**Background**

Hikers and campers want an emergency flame that is always on them. They already clip their keys to a belt loop. We want a permanent match built into a double carabiner key clip. A permanent match is a small fuel tank that holds a wand with a wick. The user draws the wand out, scrapes it on a sparking strip to light it, blows it out and puts it back. The clip is sold dry and filled with lighter naphtha. It is not for climbing.

**Goals**

- One side clips to a belt loop, the other to a 28 mm split key ring. Each gate opens at least 7 mm clear.
- A gate opens fully with one finger, at no more than 7 N on its tip. It shuts by itself and rests shut with at least 0.5 N.
- The tank holds at least 2 mL, measured empty.
- The sparking stroke is at least 20 mm long.

**Constraints**

- Volume: 200,000 a year.
- Size: within 100 x 65 x 15 mm, key ring not counted.
- Mass: no more than 65 g dry.
- A pull of 100 N from one hook to the other leaves no lasting bend.
- An open gate takes 50 N on its tip, pushed in its opening direction.
- The wand takes a scraping force of 15 N, and its closure takes 0.25 N·m of hand tightening.
- Gates last 10,000 openings.
- The shut tank holds 1 bar without a leak, which covers a car at 80 °C.
- Factory cost: no more than 2.50 euros.
- The maker produces small plated metal hardware. The budget allows one production tool for each different piece, and assembly is by hand with simple jigs.

---

**What pulls, pushes and leaks**

Three loads set the structure. The keys pull with 100 N from hook to hook, and I want none of that in the gates. A snagged open gate sees 50 N at its tip, on a lever of about 25 mm. The scrape puts 15 N on the end of the wand. The tank must also stay tight at 1 bar, although the user opens it for every light.

**An S with the tank across its middle**

The wand sets the length of the tank, so I first place the tank. If it lies in line with the hooks, a block of 41 mm, a grip of 12 mm and two hooks of about 33 mm each add up to 119 mm. The limit is 100 mm. With the tank across the middle, the hooks stand to its left and right and the clip is 87 mm wide.

The two hooks open on opposite sides, so the body is an S that repeats after half a turn. One gate, pin, spring and plunger then serve both sides, which suits the rule of one tool for each piece.

The pull runs through the casting alone. At the lowest part of a hook its line passes about 16 mm from the middle of the bar: 100 N x 16 mm = 1,600 N·mm. The rounded bar there is about 5.8 x 3.2 mm, with a section modulus near 15 mm³, which gives 107 MPa. The curve and the direct pull raise the inner edge, at most to about 155 MPa. The zinc yields at 221 MPa.

**Zinc, and what it weighs**

The body needs a tank, two slots, a port and thin walls in one piece. Milling it from bar is out at 2.50 euros. Aluminium casting would be lighter, but its dies wear faster and the thin cored shapes are harder to fill. I choose zinc for cost and save the weight in the hooks and the knob. With hooks nearly 5 mm thick and a solid knob, the clip would weigh over 70 g, which is more than 5 g too much. A hollow grip and slim necks save 1.7 g on the knob. The hooks thin out to about 3 mm, which saves 4.7 g. The body then weighs 47.5 g, the two gates 5.2 g, the knob 4.4 g, the other made pieces 3.5 g and the bought ones 3.1 g. With about half a gram of plating, the clip comes to about 64 g. The hooks keep their width in the plane of the pull, because strength grows with its square, and are 5 mm wide even at the bend.

**Gates with the spring inside**

Each gate is a zinc bar of 5 x 4.6 mm. Its stepped tip lies under the hook's nose, and this lap is the outward stop. A bead under the nose sits in a groove of the tip and centres it.

A spring in the body behind the gate's heel would start 10 mm from the centre line and run 12.5 mm inward, straight through the filling port. So the spring lies in a 3 mm hole along the gate. It pushes a ball-headed plunger whose tip rests in a socket of the body.

The spring is of 0.55 mm wire, 2.8 mm across, with 14 working coils and a rate of 5.8 N/mm. Fitted, it is 2 mm short of its free length and gives 11.6 N. On an effective arm of 3.8 mm that is 44 N·mm, or 1.8 N at the tip. Fully open it gives 24.5 N, or 3.7 N at the tip.

Travel ends at 32 degrees, when the heel's flat underside lies on the sloping floor of its slot. The tip is then 8.6 mm from the inside of the hook. A 50 N push levers on the edge of that stop, about 4 mm from the pivot, so the pin sees 50 x (25 - 4) / 4 = 260 N. Its 1.5 mm shank carries this in two shear planes at 74 MPa.

**A closure that sets its own squeeze**

A flat washer under the grip would be squeezed as hard as each user happens to turn. Instead, the collar of a brass knob stops metal to metal on the body. On the way it presses a 5 x 1 mm O-ring into a 60 degree cone, which squeezes the cord by about a fifth. A plain land keeps the ring off the thread.

The knob also holds the wand tube in a 3.55 mm hole. An M5 thread would leave only about 0.2 mm of brass round that hole; M6 x 1 leaves 0.6 mm. A 3.3 mm hole runs on into the grip to save weight. It leaves 0.65 mm of brass at the relief above the thread, where the scrape bends the knob with about 45 MPa, while even soft rod yields only at about 124 MPa. The thread is tapped straight into the zinc, which saves a bush. Tightening to 0.25 N·m pulls with roughly 200 N, and over 6 mm of engagement the thread sees only a few MPa.

**Wand and sparking strip**

The wand is a 3.5 x 0.4 mm stainless tube. A hardened steel blade stands 5.5 mm out of it, 1.5 mm beyond the wick. At 45 degrees the scrape puts 10.6 N across the tube, 22.5 mm from the knob: 239 N·mm, or 88 MPa.

A ferrocerium strip of 3 x 2 x 24 mm is bonded into a blind groove on the back, with 0.85 mm of zinc between groove and tank. Two flanges stand 0.4 mm above the strip and guide the blade. The channel runs out up a 10 degree ramp at each end.

**How the pieces are made**

- Body: die cast, parted in the plane of the S, with four slides for tank, port and slots. This asks for draft and a tank open at the bottom. Port and pivot holes are machined, and the finish is satin nickel.
- Gate and tank plug: die cast and plated. The plug needs no machining.
- Knob: turned from brass rod that is drawn with its ribs, so the ribs need no cutting. It is drilled 19.5 mm deep from the thread end.
- Pin and plunger: cold headed, with small heads.
- Wand tube: cut from drawn tube, knurled and crimped.
- Striker: blanked from strip, hardened and ground.
- Spring: coiled, stress relieved, plated, baked and pressed solid once.

Bought in stock sizes: O-ring, ferrocerium strip, 1.5 mm cotton wick, cotton wool for the tank, and split ring.

**Order of assembly**

1. Pack the cotton wool from below round a stepped mandrel that stands in the port.
2. Wet the plug with fuel-proof epoxy, seat it and stake the rim over it. Draw the mandrel, cure, and leak test through the port.
3. Bond the sparking strip.
4. Load each gate with spring and plunger, slide it into its slot, push the pin through and spin its end over.
5. Fit the O-ring to the knob and press in the tube. Add wick and striker, crimp, and trim the wick.
6. Screw the wand home and add the split ring.

**Check against the brief**

| Target | Verdict |
|---|---|
| 7 mm gate opening | met, 8.6 mm |
| 7 N to open fully | to be tested; 3.7 N without friction, an estimated 5.5 N dry |
| 0.5 N at rest | to be tested; 1.8 N without friction, an estimated 0.9 N with friction and the weakest spring |
| 2 mL | met, 2.3 mL |
| 20 mm stroke | met, 23 mm between the strip's rounded ends |
| 100 x 65 x 15 mm | met, about 87 x 57 x 12 mm |
| 65 g | not yet shown; about 64 g, but the plating is a guess, and epoxy and casting tolerance are not in it. Weigh the first castings, and core out more zinc if they are heavy |
| 100 N pull | met, at most about 155 MPa against 221 MPa |
| 50 N on an open gate | to be tested; the zinc at the edges of the pin hole may reach its yield. Work out this and the pin's bending first, and thicken cheeks or pin if needed |
| 15 N scrape | to be tested; the tube has room, with 88 MPa against about 205 MPa, but crimp and press fit need proof |
| 0.25 N·m | met, a few MPa in the thread and about 43 MPa on the narrow seat under the collar, where the zinc yields at 221 MPa |
| 10,000 openings | to be tested; the open spring carries about 850 MPa, and nearly 1,200 MPa at the inside of its coils. Its fatigue life must be calculated before release; a smaller swing would ease it |
| 1 bar, 80 °C | to be tested, with a leak test on every tank; that one misses the O-ring, so shut clips must also hold 1 bar after a spell at 80 °C, as hot zinc can creep under the collar |
| 200,000 a year | not yet shown; casting, heading, blanking and bar turning suit it, but the output of each single tool (400,000 gates) and the hours of hand assembly are still to be added up |
| 2.50 euros | not costed; served by zinc casting, one gate for both sides, the tapped port and ribbed rod. Pieces, plating and assembly need prices before tools are ordered |

The trade-offs are mine. A gate starts to move at 1.8 N, or about 3 N with dry friction, and has no lock; a 5 mm gate has no room for a larger spring. An open gate is not made for a hard push from the side. The hooks are thinner than the gates, so a gate's tip stands about 0.8 mm proud of the nose on each face. Two pockets core out the thick metal beside the port, but the rest may be porous; if first castings leak there, the die's gating must change. The wand needs six turns to come free. Wick and strip are not made to be replaced.

design.py (build123d, millimetres) builds the pieces and their assembly, and ends with product, the parts list, where each made piece names the folder of its shop programs. Its other words: bodies: what moves as one, the first standing still; joins: how the copies of a body hold; joints: a tree, each at 0 in the pose drawn; after: joints that move first; holds_by: the pair that keeps a setting, or hand, or load; stops: copies that meet at the end of a range; loops: pins that close a linkage; springs: their two ends; order: each copy with the way it comes from, and how far; show: about six seconds of the product at work; stands: false if it is held, hung or bolted down; set: formed after fitting; comes_out: pulls right out; slack: loose by nature, but captive; along: threaded on before the wire is fixed; in_place: wound, tied or threaded where it sits; yearly: how many are made in a year; spec: the ratings, loads, sizes and flows of such a product.

FILE: design.py
"""Permanent match in a double carabiner key clip."""
from math import cos, radians, sin, sqrt, tan

from build123d import *


# Body: the S lies in XY with its front toward +Z, and repeats after half a turn.
TOP = 20.3
HOOK_OUTSIDE = [(9.5, -TOP), (16, -23.5), (23, -25), (34.3, -22.4), (41, -17), (43.6, -10), (41, -1.2), (34.2, 7.4)]
HOOK_INSIDE = [(30.8, 3.8), (36.4, -2.4), (38.7, -9), (35.4, -16), (24.5, -19), (13, -13.8)]
PANEL_EDGE = [(8.2, -4.5), (7.9, 3.5), (8.4, 10.5), (7.5, 16), (5.2, TOP)]
CROWN = [(0, 5.4), (4, 5), (8, 4.1), (10, 3.65), (14, 2.35), (19, 1.7), (26, 1.55), (45, 1.5)]  # x, half thickness
EDGE_R, ROOT_R = 1.2, 2
WING_EDGE = [(9.1, -8.2), (11.1, 4), (15.4, 17.8)]
WING_TOP = [(9.5, 19.7), (4.5, TOP)]
WING_HALF, WING_R = 3.6, 0.6
WING_BLEND = [(8.5, WING_HALF), (4.4, 4.6)]  # the wing's face rises toward the port
DRAFT, SLIDE_DRAFT, LEAD_IN = 1.5, 1, 0.3

# Gate: along +X from its pivot, curving down to the hook's nose.
PIVOT, GATE_LEAN, GATE_SWING = Vector(12.7, 16.2), 20, 32
GATE = Pos(PIVOT) * Rot(Z=-GATE_LEAN)
GATE_W, GATE_T, GATE_STRAIGHT, GATE_R, GATE_ARC = 5, 4.6, 8, 35, 36
BAR_R, HEEL_EDGE_R, HEEL_CORNER_R, HEEL_FRONT, HEEL_BLEND = 2.2, 0.3, 0.4, 1.9, 0.9
LAP, LAP_GAP = [(34.8, 7.6), (33.6, 4.7), (36.2, 1.5), (34.7, -1.4)], 0.4  # stepped joint, outside to inside
PIN_HEAD_D, PIN_RIM, PIN_DOME, PIN_RECESS_D, PIN_SEAT = 2.1, 0.2, 0.35, 2.4, WING_HALF - 0.25

# Heel, slot and pin shank between the cheeks
HEEL_BACK, HEEL_UNDER, HEEL_GAP, KNUCKLE_R, STOP_END = 2.4, 2.4, 0.2, 3.5, 4.1
SLOT_W = GATE_T + 0.2
PIN_HOLE, PIN_PLAY = 1.6, 0.1
PIN_D = PIN_HOLE - PIN_PLAY  # it fills the holes of the cheeks, and only the gate turns on it

# A bead under the nose centres the shut gate by a groove in its tip
BEAD_R, BEAD_H, BEAD_PLAY = 0.9, 0.6, 0.1

# Gate spring and plunger: running dry, a gate starts at 3 N on its tip and is fully open at 5.5 N
SPRING_D, SPRING_WIRE, SPRING_COILS, SPRING_FITTED, SPRING_FREE = 2.8, 0.55, 14, 12.5, 14.5
SPRING_HOLE, SPRING_FLOOR, SPRING_RISE, SPRING_DIP = 3, 18, 0.2, 4  # the hole dips to follow the curved bar
BALL_D, STEM_D, SLIT_W, SLIT_R, SLIT_END = SPRING_D, 1.5, 1.8, 0.8, [(5.2, -3), (7.2, 0)]
SOCKET, SOCKET_D, SOCKET_FLARE = Vector(12, 13), 1.7, 28
BORE = Pos(Y=SPRING_RISE) * Rot(Z=-SPRING_DIP)
SPRING = GATE * BORE * Pos(X=SPRING_FLOOR - SPRING_FITTED) * Rot(Y=90)
BALL = SPRING * Pos(Z=-sqrt(BALL_D**2 - (SPRING_D - 2 * SPRING_WIRE) ** 2) / 2)  # nests in the end coil
STEM_TIP = SOCKET - Vector((SOCKET_D - STEM_D) / 2, 0)
PLUNGER_L = (BALL.position - STEM_TIP).length

# Tank, its bonded and staked plug, and the wadding
SEAT_W, SEAT_T, SEAT_DEPTH, SHOULDER, CORE_R = 16.6, 8, 1.7, 0.3, 0.5
SEAT = [(SEAT_DEPTH, DRAFT), (SHOULDER, 45)]  # the shoulder stops and centres the plug
POCKET_AT, POCKET_W, POCKET_T, POCKET_H, POCKET_DRAFT = 5, 1.9, 3.6, 5.5, 2.5
PLUG_SUNK, PLUG_TOP, PLUG_WALL, PLUG_DRAFT, BOND_LINE = 0.6, 5, 1, 3, 0.1
STAKE_D, STAKE_PITCH = 1.2, (4.5, 7.7)
PASSAGE_MOUTH, PASSAGE_WAIST, PASSAGE_D, PASSAGE_PAST = 5, 3.8, 3, 1

# Flint in its guarded channel on the back
FLINT_W, FLINT_T, FLINT_L, FLINT_R, FLINT_FLOOR, GLUE_SIDE, GLUE_END = 3, 2, 24, 0.5, 4.4, 0.15, 0.3
GUARD_W, GUARD_L, GUARD_TOP, GUARD_R, GUARD_DRAFT = 6, 28, 6.8, 0.5, 10
CHANNEL_W, CHANNEL_L, CHANNEL_FLOOR, RUN_OUT, GROOVE_R = 3.6, 25.5, 4.9, 10, 0.4

# Knob: along Z, with z = 0 under its collar.
RECESS_D, COLLAR_D, COLLAR_H = 9, 7.6, 0.8
KNOB_D, NECK_D, KNOB_H, CHAMFER = 8.3, 5, 12.9, 0.4
BANDS = [(4.9, 8), (9.1, 12.1)]
FLUTES, FLUTE_D, FLUTE_DEPTH = 12, 1, 0.3

# Port M6 x 1, engaged one diameter. In the last half turn the collar presses an O-ring 5 x 1 into a conical seat
THREAD_D, PITCH, THREAD_START, THREAD_CHAMFER, RELIEF_D = 6, 1, -3, 0.7, 4.6
THREAD_END = THREAD_START - THREAD_D
ORING_BORE, ORING_CORD, GLAND_END, LAND_END = 5, 1, -1.3, -1.7  # a plain land keeps the ring off the thread
CONE_D, CONE_ANGLE, PORT_BORE = 7.2, 60, 6.25
TANK_ROOF = 2 * TOP - COLLAR_H + THREAD_END
TANK_L = TANK_ROOF - SEAT_DEPTH - SHOULDER

# Wand: a tube whose knurled end is pressed into the knob, and which holds striker and wick
TUBE_D, TUBE_WALL, TUBE_L, KNURL_RISE, KNURL_L, TUBE_PILOT = 3.5, 0.4, 22.5, 0.06, 4, 1
TUBE_HOLE, TUBE_TOP, TUBE_DRILL, TUBE_DRILL_TOP = 3.55, -3.5, 3.3, 10.5  # the drill runs on to hollow the grip
TUBE_BORE = TUBE_D - 2 * TUBE_WALL
CRIMP_AT, CRIMP_R, CRIMP_GAP = 4, 1, 1.8
STRIKER_W, STRIKER_T, STRIKER_R, STRIKER_IN, STRIKER_OUT, STRIKER_BEVEL = 2.5, 0.8, 0.8, 8, 5.5, 50
WICK_D, WICK_L, WICK_OUT, WICK_SPREAD, WICK_POINT = 1.5, 50, 4, 2.2, 1.2

# Split ring
RING_D, RING_W, RING_WIRE_T, RING_WIRE_R, RING_CROSSOVER = 28, 1.8, 0.9, 0.4, 14

THROUGH, BLOCK_H = 60, 6
ON_BASE = (Align.CENTER, Align.CENTER, Align.MIN)
ABOVE = Plane.XZ.offset(-THROUGH / 2)
BOTTOM = Plane((0, -TOP, 0), x_dir=(1, 0, 0), z_dir=(0, 1, 0))
PORT = BOTTOM.offset(2 * TOP - COLLAR_H)


def s_outline(z):
    """Panel and both hooks at height z, drawn in by the draft."""
    def drawn_in(points):
        curve = Edge.make_spline([Vector(p) for p in points])
        return [Vector(*p, z) + curve.tangent_at(Vector(p)).rotate(Axis.Z, 90) * z * tan(radians(DRAFT)) for p in points]

    outside, inside = drawn_in(HOOK_OUTSIDE), drawn_in(HOOK_INSIDE + PANEL_EDGE)
    roots = [outside[0], outside[0].rotate(Axis.Z, 180)]
    with BuildLine() as rim:
        Spline(outside)
        Line(outside[-1], inside[0])
        Spline(inside)
        Line(inside[-1], roots[1])
        add(rim.line.rotate(Axis.Z, 180))
    outline = Face(rim.wire())
    return outline.fillet_2d(ROOT_R, [outline.vertices().sort_by_distance(root)[0] for root in roots])


def s_front():
    """Front half of the S: one crowned face runs from the panel into both hooks."""
    with BuildPart() as front:
        loft([s_outline(0), s_outline(BLOCK_H)], ruled=True)
        with BuildSketch(ABOVE):
            with BuildLine():
                crown = Spline([(-x, z) for x, z in CROWN[:0:-1]] + CROWN)
                Polyline(crown @ 0, (-THROUGH, -1), (THROUGH, -1), crown @ 1)
            make_face()
        extrude(amount=THROUGH, mode=Mode.INTERSECT)
        rim = front.faces().sort_by(Axis.Z)[-1].edges()
        noses = [rim.sort_by_distance((Vector(HOOK_OUTSIDE[-1]) + HOOK_INSIDE[0]) * side / 2)[0] for side in (1, -1)]
        fillet([edge for edge in rim if edge not in noses], EDGE_R)
    return front.part


def wing_front():
    """Front half of the wing that carries a gate."""
    with BuildPart() as wing:
        with BuildSketch():
            with BuildLine():
                ThreePointArc(WING_EDGE)
                ThreePointArc(WING_EDGE[-1], *WING_TOP)
                Polyline(WING_TOP[-1], (WING_TOP[-1][0], WING_EDGE[0][1]), WING_EDGE[0])
            make_face()
        extrude(amount=BLOCK_H, taper=DRAFT)
        with BuildSketch(ABOVE):
            with BuildLine():
                TangentArc(WING_BLEND, tangent=(-1, 0))
                Polyline(WING_BLEND[1], (0, -1), (THROUGH, -1), (THROUGH, WING_HALF), WING_BLEND[0])
            make_face()
        extrude(amount=THROUGH, mode=Mode.INTERSECT)
        fillet(wing.faces().filter_by(GeomType.CONE).edges().filter_by_position(Axis.Z, PIN_SEAT, BLOCK_H), WING_R)
        with Locations((PIVOT.X, PIVOT.Y, PIN_SEAT)):
            Cylinder(PIN_RECESS_D / 2, BLOCK_H, align=ON_BASE, mode=Mode.SUBTRACT)
    return wing.part


def past_lap(side, reach=8):
    """What lies on the gate's (-1) or the nose's (1) side of the stepped joint, with the end gap and the bead's play."""
    along = (Vector(LAP[2]) - LAP[1]).normalized()
    steps = [Vector(p) - along * side * LAP_GAP / 2 for p in LAP]
    radius, mode = (BEAD_R + BEAD_PLAY, Mode.ADD) if side > 0 else (BEAD_R, Mode.SUBTRACT)
    with BuildPart() as past:
        with BuildSketch(Plane.XY.offset(-BLOCK_H / 2)):
            Polygon(*steps, steps[-1] + along * side * reach, steps[0] + along * side * reach, align=None)
        extrude(amount=BLOCK_H, dir=(0, 0, 1))
        with Locations(Plane(steps[1], x_dir=along) * Pos(LAP_GAP / 2, BEAD_R - BEAD_H) * Rot(Y=90)):
            Cylinder(radius, reach, align=ON_BASE, mode=mode)
    return past.part


def gate_slot(reach=17):
    """Room between two cheeks. The open gate lies on its sloping floor, which also holds the plunger's socket."""
    floor = Plane(GATE * Rot(Z=-GATE_SWING) * Pos(Y=-HEEL_UNDER))
    knee, foot = (floor.origin + floor.x_dir * (x - floor.origin.X) / floor.x_dir.X for x in (PIVOT.X - HEEL_BACK - HEEL_GAP, WING_EDGE[-1][0]))
    with BuildPart() as slot:
        with BuildSketch(Plane.XY.offset(-SLOT_W / 2)):
            Polygon(knee, foot, (reach, foot.Y), (reach, TOP), (knee.X, TOP), align=None)
        extrude(amount=SLOT_W)
        with BuildSketch(Plane(SOCKET).offset(-SLIT_W / 2)):
            with BuildLine():
                cup = CenterArc((0, 0), SOCKET_D / 2, 90 + SOCKET_FLARE, 180 - 2 * SOCKET_FLARE)
                Polyline(cup @ 1, cup @ 1 + cup % 1 * GATE_W, cup @ 0 - cup % 0 * GATE_W, cup @ 0)
            make_face()
        extrude(amount=SLIT_W)
        draft(slot.faces().filter_by(Plane.XY), Plane.YZ.offset(knee.X), -SLIDE_DRAFT)
    return slot.part


def oval(z, inset, *steps):
    """The seat's outline at height z, drawn in by inset and carried on in steps of (length, taper)."""
    with BuildPart() as form:
        for length, taper in (0, 0), *steps:
            z, inset = z + length, inset + length * tan(radians(taper))
            with BuildSketch(Plane.XY.offset(z)):
                Ellipse(SEAT_W / 2 - inset, SEAT_T / 2 - inset)
        loft(ruled=True)
    return form.part


def tank_room(reach=1):
    """The tank, open at the bottom. Two pockets core out the thick metal beside the port."""
    with BuildPart() as tank:
        add(oval(-reach, 0, (reach, 0), *SEAT, (TANK_L, SLIDE_DRAFT)))
        fillet(tank.edges().group_by(Axis.Z)[-1], CORE_R)
        with BuildSketch(Plane.XY.offset(TANK_ROOF - CORE_R)), PolarLocations(POCKET_AT, 2):
            SlotOverall(POCKET_T, POCKET_W, rotation=90)
        extrude(amount=POCKET_H, taper=POCKET_DRAFT)
        fillet(tank.edges().group_by(Axis.Z)[-1], CORE_R)
    return BOTTOM * tank.part


def body_form():
    """The outside of the body, as the two die halves form it."""
    with BuildPart() as body:
        add(s_front())
        with PolarLocations(0, 2):
            add(wing_front())
        mirror(about=Plane.XY)  # the back is like the front
        with PolarLocations(0, 2):
            add(past_lap(-1), mode=Mode.SUBTRACT)
        # Guard flanges, the flint's blind groove, and a channel that runs out up a ramp at each end
        with BuildSketch(Plane.XY.offset(-GUARD_TOP)):
            RectangleRounded(GUARD_W, GUARD_L, 2 * GUARD_R)
        extrude(amount=GUARD_TOP - FLINT_FLOOR, taper=-GUARD_DRAFT)
        fillet(body.faces().sort_by(Axis.Z)[0].edges(), GUARD_R)
        with BuildSketch(Plane.XY.offset(-FLINT_FLOOR)):
            RectangleRounded(FLINT_W + 2 * GLUE_SIDE, FLINT_L + 2 * GLUE_END, FLINT_R)
        extrude(amount=-FLINT_T, taper=-DRAFT, mode=Mode.SUBTRACT)
        fillet(body.faces().sort_by_distance((0, 0, -FLINT_FLOOR))[0].edges(), GROOVE_R)
        for rise in 0, FLINT_T:
            with BuildSketch(Plane.XY.offset(-CHANNEL_FLOOR - rise)):
                Rectangle(CHANNEL_W + 2 * rise * tan(radians(DRAFT)), CHANNEL_L + 2 * rise / tan(radians(RUN_OUT)))
        loft(mode=Mode.SUBTRACT)
    return body.part


def machined_body():
    with BuildPart() as body:
        add(body_form())
        add(tank_room(), mode=Mode.SUBTRACT)
        with PolarLocations(0, 2):
            add(gate_slot(), mode=Mode.SUBTRACT)
            with Locations(PIVOT):
                Hole(PIN_D / 2)
        with Locations(PORT):
            Cylinder(RECESS_D / 2, BLOCK_H, align=ON_BASE, mode=Mode.SUBTRACT)
            CounterSinkHole(PORT_BORE / 2, CONE_D / 2, -THREAD_START, CONE_ANGLE)
            Hole(THREAD_D / 2, TOP)
    return body.part


def make_body():
    """As staked: a punch pushes four nibs of the seat's rim over the plug."""
    with BuildPart() as body:
        add(machined_body())
        for depth, mode in (0, Mode.SUBTRACT), (PLUG_SUNK / 2, Mode.ADD):
            with Locations(BOTTOM.offset(depth)), GridLocations(*STAKE_PITCH, 2, 2):
                Cylinder(STAKE_D / 2, PLUG_SUNK / 2, align=ON_BASE, mode=mode)
    return body.part


def gate_form():
    """The outside of the gate: a square heel, a bar that blends to round, and the stepped tip."""
    side = GATE_W / 2
    back = [(-HEEL_BACK / cos(radians(GATE_LEAN)) - y * tan(radians(GATE_LEAN)), y) for y in (side, -HEEL_UNDER)]
    with BuildPart() as gate:
        with BuildSketch(Plane.XY.offset(-GATE_T / 2)) as heel:
            Polygon(*back, (HEEL_FRONT, -HEEL_UNDER), (HEEL_FRONT, side), align=None)
            for corner, radius in zip(back, (HEEL_CORNER_R, KNUCKLE_R)):
                fillet(heel.vertices().sort_by_distance(corner)[0], radius)
        extrude(amount=GATE_T)
        fillet(gate.faces().filter_by(Plane.XY).edges().sort_by(Axis.X)[:-2], HEEL_EDGE_R)
        # The underside stays flat as far as it bears on the slot's floor, and then blends evenly into the bar
        flat, full = (side + HEEL_UNDER, HEEL_EDGE_R), (GATE_W, BAR_R)
        for along, (wide, under), over in ((HEEL_FRONT, flat, HEEL_EDGE_R), (HEEL_FRONT + HEEL_BLEND, flat, BAR_R),
                                           (STOP_END, flat, BAR_R), (GATE_STRAIGHT, full, BAR_R)):
            with BuildSketch(Plane.YZ.offset(along)) as bar, Locations((side - wide / 2, 0)):
                Rectangle(wide, GATE_T)
                fillet(bar.vertices().group_by(Axis.X)[0], under)
                fillet(bar.vertices().group_by(Axis.X)[-1], over)
        loft(ruled=True)
        with BuildLine():
            JernArc((GATE_STRAIGHT, 0), (1, 0), GATE_R, -GATE_ARC)
        sweep(gate.faces().sort_by(Axis.X)[-1])
        add(GATE.inverse() * past_lap(1), mode=Mode.SUBTRACT)
    return gate.part


def heel_slit(reach=4):
    """The slit under the spring hole, in which the plunger rocks."""
    with BuildPart() as slit:
        with BuildSketch(Plane.XY.offset(-SLIT_W / 2)):
            Polygon(*SLIT_END, (-reach, SLIT_END[-1][1]), (-reach, SLIT_END[0][1]), align=None)
        extrude(amount=SLIT_W)
        draft(slit.faces().filter_by(Plane.XY), Plane.YZ.offset(SLIT_END[0][0]), SLIDE_DRAFT)
        fillet(slit.faces().sort_by(Axis.X)[-1].edges().sort_by(SortBy.LENGTH)[-2:], SLIT_R)
    return BORE * slit.part


def make_gate():
    with BuildPart() as gate:
        add(gate_form())
        add(heel_slit(), mode=Mode.SUBTRACT)
        Hole(PIN_HOLE / 2)
        with Locations(BORE * Rot(Y=-90)):
            Hole(SPRING_HOLE / 2, SPRING_FLOOR)
    return gate.part


def make_pivot_pin():
    """As riveted: the tail is set to the shape of the head."""
    with BuildPart() as pin:
        with BuildSketch(Plane.XZ):
            with BuildLine():
                side = Polyline((0, PIN_SEAT + PIN_RIM + PIN_DOME), (0, 0), (PIN_D / 2, 0), (PIN_D / 2, PIN_SEAT),
                                (PIN_HEAD_D / 2, PIN_SEAT), (PIN_HEAD_D / 2, PIN_SEAT + PIN_RIM))
                TangentArc(side @ 0, side @ 1, tangent=(1, 0))
            make_face()
        revolve()
        mirror(about=Plane.XY)
    return pin.part


def make_gate_spring():
    with BuildPart() as spring:
        Cylinder(SPRING_D / 2, SPRING_FITTED, align=ON_BASE)
        Hole(SPRING_D / 2 - SPRING_WIRE)
    return spring.part


def make_plunger():
    with BuildPart() as plunger:
        with BuildSketch(Plane.XZ):
            SlotCenterPoint((0, PLUNGER_L / 2), (0, 0), STEM_D)
            with Locations((0, PLUNGER_L)):
                Circle(BALL_D / 2)
            split(bisect_by=Plane.YZ)
        revolve()
    return plunger.part


def plug_hollow():
    """The inside of the plug's cup."""
    with BuildPart() as hollow:
        add(oval(PLUG_SUNK + PLUG_WALL, SHOULDER + BOND_LINE + PLUG_WALL, (PLUG_TOP, -PLUG_DRAFT)))
        fillet(hollow.edges().group_by(Axis.Z)[0], CORE_R)
    return hollow.part


def make_tank_plug():
    """A shallow cup, cast to size. It sits on the shoulder and leaves a bond line all round."""
    with BuildPart() as plug:
        add(oval(BOND_LINE, BOND_LINE, *SEAT, (PLUG_TOP, DRAFT)))
        split(bisect_by=Plane.XY.offset(PLUG_SUNK))
        split(bisect_by=Plane.XY.offset(PLUG_TOP), keep=Keep.BOTTOM)
        add(plug_hollow(), mode=Mode.SUBTRACT)
    return plug.part


def make_wadding():
    """As packed round a mandrel: it fills tank and plug, clears the wand's tube, and closes in on the wick from all sides."""
    mouth = TANK_ROOF - THREAD_END + TUBE_TOP - TUBE_L
    end = mouth - STRIKER_OUT - PASSAGE_PAST
    with BuildPart() as wadding:
        add(oval(0, 0, *SEAT, (TANK_L, SLIDE_DRAFT)))
        fillet(wadding.edges().group_by(Axis.Z)[-1], CORE_R)
        split(bisect_by=Plane.XY.offset(PLUG_TOP))
        add(plug_hollow())
        with BuildSketch(Plane.XZ):
            Polygon((0, end), (PASSAGE_D / 2, end), (PASSAGE_D / 2, mouth - LEAD_IN), (PASSAGE_WAIST / 2, mouth),
                    (PASSAGE_MOUTH / 2, TANK_ROOF), (0, TANK_ROOF), align=None)
        revolve(mode=Mode.SUBTRACT)
    return wadding.part


def make_flint():
    with BuildPart() as flint:
        Box(FLINT_W, FLINT_L, FLINT_T)
        fillet(flint.edges(), FLINT_R)
    return flint.part


def make_knob():
    low, high = BANDS
    steps = [(THREAD_D, THREAD_END, THREAD_START), (RELIEF_D, THREAD_START, LAND_END), (THREAD_D, LAND_END, GLAND_END), (ORING_BORE, GLAND_END, 0),
             (COLLAR_D, 0, COLLAR_H), (NECK_D, COLLAR_H, low[0]), (KNOB_D, *low), (NECK_D, low[1], high[0]), (KNOB_D, high[0], high[1] - CHAMFER)]
    with BuildPart() as knob:
        with BuildSketch(Plane.XZ) as half:
            with BuildLine():
                side = Polyline((0, KNOB_H), (0, THREAD_END), *[(d / 2, z) for d, *ends in steps for z in ends], (KNOB_D / 2 - CHAMFER, high[1]))
                TangentArc(side @ 0, side @ 1, tangent=(1, 0))
            make_face()
            chamfer([half.vertices().sort_by_distance((KNOB_D / 2, z))[0] for z in (*low, high[0])], CHAMFER)
            chamfer(half.vertices().sort_by_distance((THREAD_D / 2, THREAD_END))[0], THREAD_CHAMFER)
        revolve()
        with Locations(-Plane.XY.offset(THREAD_END)):
            Hole(TUBE_DRILL / 2, TUBE_DRILL_TOP - THREAD_END)
            CounterSinkHole(TUBE_HOLE / 2, (TUBE_HOLE + LEAD_IN) / 2, TUBE_TOP - THREAD_END, 90)
        with PolarLocations((KNOB_D + FLUTE_D) / 2 - FLUTE_DEPTH, FLUTES):
            Hole(FLUTE_D / 2)
    return knob.part


def make_wand_tube():
    """As crimped; z = 0 is its mouth. Two dents lock the striker by its edges and leave the wick free."""
    dents = [Pos(side * (CRIMP_GAP / 2 + CRIMP_R), 0, CRIMP_AT) * Rot(X=90) for side in (1, -1)]
    with BuildPart() as tube:
        with Locations(dents):
            Cylinder(CRIMP_R, THROUGH)
        Cylinder(TUBE_D / 2, TUBE_L, align=ON_BASE, mode=Mode.INTERSECT)
        with BuildSketch(Plane.XZ):
            with Locations((TUBE_BORE / 2, 0)):
                Rectangle(TUBE_WALL, TUBE_L, align=Align.MIN)
            with Locations((TUBE_D / 2, TUBE_L - TUBE_PILOT - KNURL_L)):
                Rectangle(KNURL_RISE, KNURL_L, align=Align.MIN)  # the knurl is drawn plain at its crests
        revolve()
        with Locations(dents):
            Hole(CRIMP_R - TUBE_WALL)
    return tube.part

def make_striker():
    """Flat in XY, its edge toward -Y; the tube's crimp sits in the two notches."""
    with BuildPart() as striker:
        with BuildSketch(Plane.XY.offset(-STRIKER_T / 2)) as blade:
            with Locations((0, (STRIKER_IN - STRIKER_OUT) / 2)):
                Rectangle(STRIKER_W, STRIKER_IN + STRIKER_OUT)
            fillet(blade.vertices().group_by(Axis.Y)[-1], STRIKER_R)
            with Locations((0, CRIMP_AT)), PolarLocations(CRIMP_GAP / 2 + CRIMP_R, 2):
                Circle(CRIMP_R, mode=Mode.SUBTRACT)
        extrude(amount=STRIKER_T)
        split(bisect_by=Plane((0, -STRIKER_OUT, -STRIKER_T / 2)).rotated((STRIKER_BEVEL, 0, 0)), keep=Keep.BOTTOM)
    return striker.part

def make_wick():
    """As fitted: a doubled cord, flattened between striker and tube, and trimmed to a point. Its spare length is drawn forward as the ends char."""
    with BuildPart() as wick:
        with Locations((0, 0, -WICK_OUT)):
            with GridLocations(0, WICK_SPREAD, 1, 2):
                Cylinder(WICK_D / 2, WICK_OUT, align=ON_BASE)
            Cone(WICK_POINT / 2, WICK_POINT / 2 + WICK_OUT, WICK_OUT, align=ON_BASE, mode=Mode.INTERSECT)
        Cylinder(TUBE_BORE / 2, STRIKER_IN + WICK_D / 2, align=ON_BASE)
        with BuildSketch():
            SlotCenterToCenter(WICK_SPREAD / 2, WICK_D, rotation=90)
        extrude(amount=WICK_L / 2 - WICK_OUT)
        Box(THROUGH, STRIKER_T, 2 * STRIKER_IN, mode=Mode.SUBTRACT)
    return wick.part


def make_o_ring():
    with BuildPart() as o_ring:
        Torus((ORING_BORE + ORING_CORD) / 2, ORING_CORD / 2)
    return o_ring.part


def make_split_ring():
    """Two flat turns, joined by the crossover."""
    with BuildSketch(Plane.XZ) as wire:
        with Locations(((RING_D - RING_W) / 2, 0)):
            RectangleRounded(RING_W, RING_WIRE_T - 0.02, RING_WIRE_R)
    crossover = [Pos(Z=RING_WIRE_T / 2 * sin(radians(90 * k))) * Rot(Z=k * RING_CROSSOVER / 2) * wire.sketch.face() for k in (-1, -0.5, 0, 0.5, 1)]
    with BuildPart() as ring:
        revolve(crossover[-1], Axis.Z, 359 - RING_CROSSOVER)
        add(ring.part.rotate(Axis.X, 180))
        loft(crossover)
    return ring.part


# Places in the product
MIDDLE = 25.1
UP, BACK = Vector(0, 0, 1), Vector(0, 1, 0)
UPRIGHT = Pos(Z=MIDDLE) * Rot(X=90)
SIDES = [UPRIGHT, UPRIGHT * Rot(Z=180)]
PLUNGER = Plane(STEM_TIP, z_dir=BALL.position - STEM_TIP).location
WAND = Pos(Z=MIDDLE + TOP - COLLAR_H)
TIP = WAND * Pos(Z=TUBE_TOP - TUBE_L)
RING = UPRIGHT * Pos(35.5, 10.6, 0.2) * Rot(15, 13, 160)  # in front of the gate, behind the nose

if __name__ == "__main__":
    gate, pin, spring, plunger = make_gate(), make_pivot_pin(), make_gate_spring(), make_plunger()
    assembly = Compound(children=[
        UPRIGHT * make_body(),  # Body-1
        *[side * GATE * gate for side in SIDES],  # Gate
        *[side * GATE * pin for side in SIDES],  # Pivot pin
        *[side * SPRING * spring for side in SIDES],  # Gate spring
        *[side * PLUNGER * plunger for side in SIDES],  # Plunger
        Pos(Z=MIDDLE - TOP) * make_tank_plug(),  # Tank plug-1
        Pos(Z=MIDDLE - TOP) * make_wadding(),  # Wadding-1
        UPRIGHT * Pos(Z=-FLINT_FLOOR - FLINT_T / 2) * make_flint(),  # Flint-1
        WAND * make_knob(),  # Knob-1
        WAND * Pos(Z=-ORING_CORD / 2) * make_o_ring(),  # O-ring-1
        TIP * make_wand_tube(),  # Wand tube-1
        TIP * Rot(X=90) * make_striker(),  # Striker-1
        TIP * make_wick(),  # Wick-1
        RING * make_split_ring(),  # Split ring-1
    ])

WAND_FREE, WAND_OUT = 360 * THREAD_D / PITCH, 360 * 39 / PITCH  # off its thread; lifted clear of the port
RING_SWING = 64  # the ring moves off the gate onto the hook
PLUNGER_ROCK = 43.2  # while the gate swings to its stop
GATES = [(1, "right", SIDES[0]), (2, "left", SIDES[1])]
SATIN_NICKEL = "#ab9c8a brushed nickel"


def gate_steps(n, hand, side):
    """A gate is loaded, offered to its slot half open, swung under the nose and pinned."""
    mouth, out = -Axis(side * SPRING).direction, side.x_axis.direction * 4.5
    return [
        {"group": f"{hand} gate", "steps": [{"put": [f"Gate-{n}"]},
                                            {"put": [f"Gate spring-{n}"], "from": mouth, "travel": 20},
                                            {"put": [f"Plunger-{n}"], "from": mouth, "travel": 10}]},
        # The spring goes in free, and is squeezed as the heel is pushed home in its slot; the pin's point lines the holes up
        {"put": [f"@{hand} gate"], "turn": {"at": (side * Pos(SOCKET)).position, "axis": BACK, "angle": 24}, "path": [out, BACK * -12]},
        {"put": [f"Pivot pin-{n}"], "from": -BACK, "travel": 10},
    ]


product = {
    "name": "Permanent match in a double carabiner key clip",
    "yearly": 200000,
    "pieces": {
        "Body": {"folder": "body", "material": "zinc", "finish": SATIN_NICKEL, "set": True,  # all castings are of zinc alloy 3
                 "threads": [{"male": False, "d": THREAD_D, "pitch": PITCH, "from": PORT.offset(THREAD_START).origin, "to": PORT.offset(THREAD_END).origin}]},
        "Gate": {"folder": "gate", "material": "zinc", "finish": "chrome"},
        "Pivot pin": {"folder": "pivot_pin", "material": "stainless steel 304", "finish": "polished stainless steel", "set": True},
        "Gate spring": {"folder": "gate_spring", "material": "spring steel", "finish": "zinc steel"},
        "Plunger": {"folder": "plunger", "material": "cold-heading steel C10C", "finish": "nickel"},
        "Tank plug": {"folder": "tank_plug", "material": "zinc", "finish": SATIN_NICKEL},
        "Knob": {"folder": "knob", "material": "brass C360", "finish": "#ab9c8a polished nickel",
                 "threads": [{"male": True, "d": THREAD_D, "pitch": PITCH, "from": UP * THREAD_START, "to": UP * THREAD_END}]},
        "Wand tube": {"folder": "wand_tube", "material": "stainless steel 304", "finish": "stainless steel", "set": True},
        "Striker": {"folder": "striker", "material": "tool steel O1", "finish": "blackened steel"},
        # The flint is lacquered against damp; the first strokes scrape its face bare
        "Flint": {"bought": f"ferrocerium strip {FLINT_W} x {FLINT_T} x {FLINT_L}", "material": "ferrocerium", "finish": "dark grey paint", "grams": 0.9},
        "O-ring": {"bought": f"ORING {ORING_BORE}x{ORING_CORD}", "material": "rubber NBR"},
        "Wick": {"bought": f"braided cotton lighter wick, {WICK_D} mm, {WICK_L} long", "material": "cotton", "finish": "white fabric", "grams": 0.05},
        "Wadding": {"bought": "cotton wool for lighters", "material": "cotton", "finish": "white felt", "grams": 0.3},
        "Split ring": {"bought": f"split key ring {RING_D} mm", "material": "spring steel", "finish": "chrome", "grams": 1.8},
    },
    "bodies": {
        "frame": ["Body-1"],
        "right gate": ["Gate-1", "Gate spring-1"], "right plunger": ["Plunger-1"],
        "left gate": ["Gate-2", "Gate spring-2"], "left plunger": ["Plunger-2"],
        "wand": ["Knob-1", "O-ring-1", "Wand tube-1", "Striker-1", "Wick-1"],
        "ring": ["Split ring-1"],
    },
    "joins": [
        ["Tank plug-1", "Body-1", "glue"], ["Body-1", "Tank plug-1", "stake"],  # fuel-proof epoxy seals it, and the nibs hold it
        ["Flint-1", "Body-1", "glue"],  # epoxy; the ends of the groove take the striker's drag
        ["Pivot pin-1", "Body-1", "stake"], ["Pivot pin-2", "Body-1", "stake"],
        ["Wand tube-1", "Knob-1", "press"], ["Wand tube-1", "Striker-1", "crimp"],
        ["Wick-1", "Wand tube-1", "press"],  # the blade wedges its two legs against the bore
    ],
    "joints": [
        # The wand turns only up to WAND_FREE; from there it is pulled straight out and is free in the hand
        {"name": "wand", "type": "screw", "on": "frame", "moves": "wand", "at": WAND.position, "axis": UP, "pitch": PITCH,
         "range": [0, WAND_OUT], "comes_out": True, "holds_by": ["O-ring-1", "Body-1"]},
        # The ring has no axis: it hangs loose, and slides and swings anywhere along hook and gate
        {"name": "ring", "type": "hinge", "on": "frame", "moves": "ring", "at": RING.position + BACK * 12, "axis": [1, 0, 1],
         "range": [0, RING_SWING], "slack": True},
        *[{"name": f"{hand} gate", "type": "hinge", "on": "frame", "moves": f"{hand} gate", "at": (side * GATE).position, "axis": BACK,
           "range": [0, GATE_SWING], "after": {"ring": RING_SWING} if hand == "right" else {}}  # the ring is no lock, and is just pushed aside
          for n, hand, side in GATES],
        # A plunger has no pin: the spring keeps its tip in the open socket, and its ball slides in the gate's bore
        *[{"name": f"{hand} plunger", "type": "hinge", "on": "frame", "moves": f"{hand} plunger", "at": (side * PLUNGER).position, "axis": BACK,
           "range": [0, PLUNGER_ROCK], "after": {"ring": RING_SWING} if hand == "right" else {}} for n, hand, side in GATES],
    ],
    "loops": [{"between": [f"{hand} gate", f"{hand} plunger"], "type": "slot", "at": (side * BALL).position, "axis": BACK,
               "along": Axis(side * BALL).direction} for n, hand, side in GATES],
    "stops": [{"joint": "wand", "at": 0, "between": ["Knob-1", "Body-1"]},
              *[{"joint": f"{hand} gate", "at": angle, "between": [f"Gate-{n}", "Body-1"]} for n, hand, side in GATES for angle in (0, GATE_SWING)]],
    "springs": [{"copy": f"Gate spring-{n}", "from": [f"{hand} plunger", (side * SPRING).position],
                 "to": [f"{hand} gate", (side * SPRING * Pos(Z=SPRING_FITTED)).position]} for n, hand, side in GATES],
    "order": [
        {"put": ["Body-1"]},
        {"put": ["Wadding-1"], "from": -UP, "travel": 36},  # packed round a stepped mandrel that stands in the port until the plug is in
        {"put": ["Tank plug-1"], "from": -UP, "travel": 8},  # wetted with epoxy, staked, cured, then tested for leaks through the port
        {"put": ["Flint-1"], "from": BACK, "travel": 5},
        *gate_steps(*GATES[0]),
        *gate_steps(*GATES[1]),
        # The tube is pressed in bare, by its mouth; the crimping jig sets the striker's depth, and the wick is trimmed last
        {"group": "wand", "steps": [{"put": ["Knob-1"]}, *[{"put": [f"{piece}-1"], "from": -UP, "travel": 25}
                                                           for piece in ("O-ring", "Wand tube", "Wick", "Striker")]]},
        {"put": ["@wand"], "from": UP, "travel": 35},  # the last of the way it is screwed
        {"put": ["Split ring-1"], "in_place": "threaded"},  # hooked over the nose with the right gate held open
    ],
    "show": [
        {"move": {"left gate": GATE_SWING, "ring": RING_SWING}, "seconds": 0.7},
        {"move": {"left gate": 0, "right gate": GATE_SWING}, "seconds": 0.6},
        {"move": {"right gate": 0}, "seconds": 0.3},
        {"move": {"wand": WAND_FREE, "ring": 0}, "seconds": 1.3},
        {"move": {"wand": WAND_OUT}, "seconds": 0.9},
        {"light": True, "seconds": 0.8},  # the hand draws the striker along the flint, and the sparks light the wick
        {"light": False, "seconds": 0.2},
        {"move": {"wand": WAND_FREE}, "seconds": 0.7},
        {"move": {"wand": 0}, "seconds": 0.8},
    ],
    "stands": False,
    "spec": {
        "size": [93, None, 57], "grams": 65,
        "hot": {"Wick-1": 800},  # alight only with the wand out and in the hand; it is blown out before it goes back
        "work": [{"drive": "left gate", "by": "finger", "out": "left gate", "travel": 30}],
        "loads": [{"on": "Body-1", "newtons": 100, "way": [1, 0, 0], "at": (UPRIGHT * Pos(*HOOK_INSIDE[2])).position},
                  {"on": "Striker-1", "newtons": 15, "way": [0, 1, 1], "at": TIP.position - UP * STRIKER_OUT},
                  {"joint": "left gate", "newtons": 50}, {"joint": "wand", "newton_metres": 0.25}, {"in": "Body-1", "bar": 1}],
        # Fuel is dripped in without pressure; 1 bar is the leak test of the shut tank, and covers a hot car
        "flows": [{"of": "lighter fuel", "bar": 1, "in": WAND.position + ((RECESS_D + COLLAR_D) / 4, 0, COLLAR_H / 2),
                   "out": TIP.position - UP * (STRIKER_OUT + 0.5), "open": {"wand": WAND_OUT}, "shut": {"wand": 0}, "bore": 3}],
    },
}
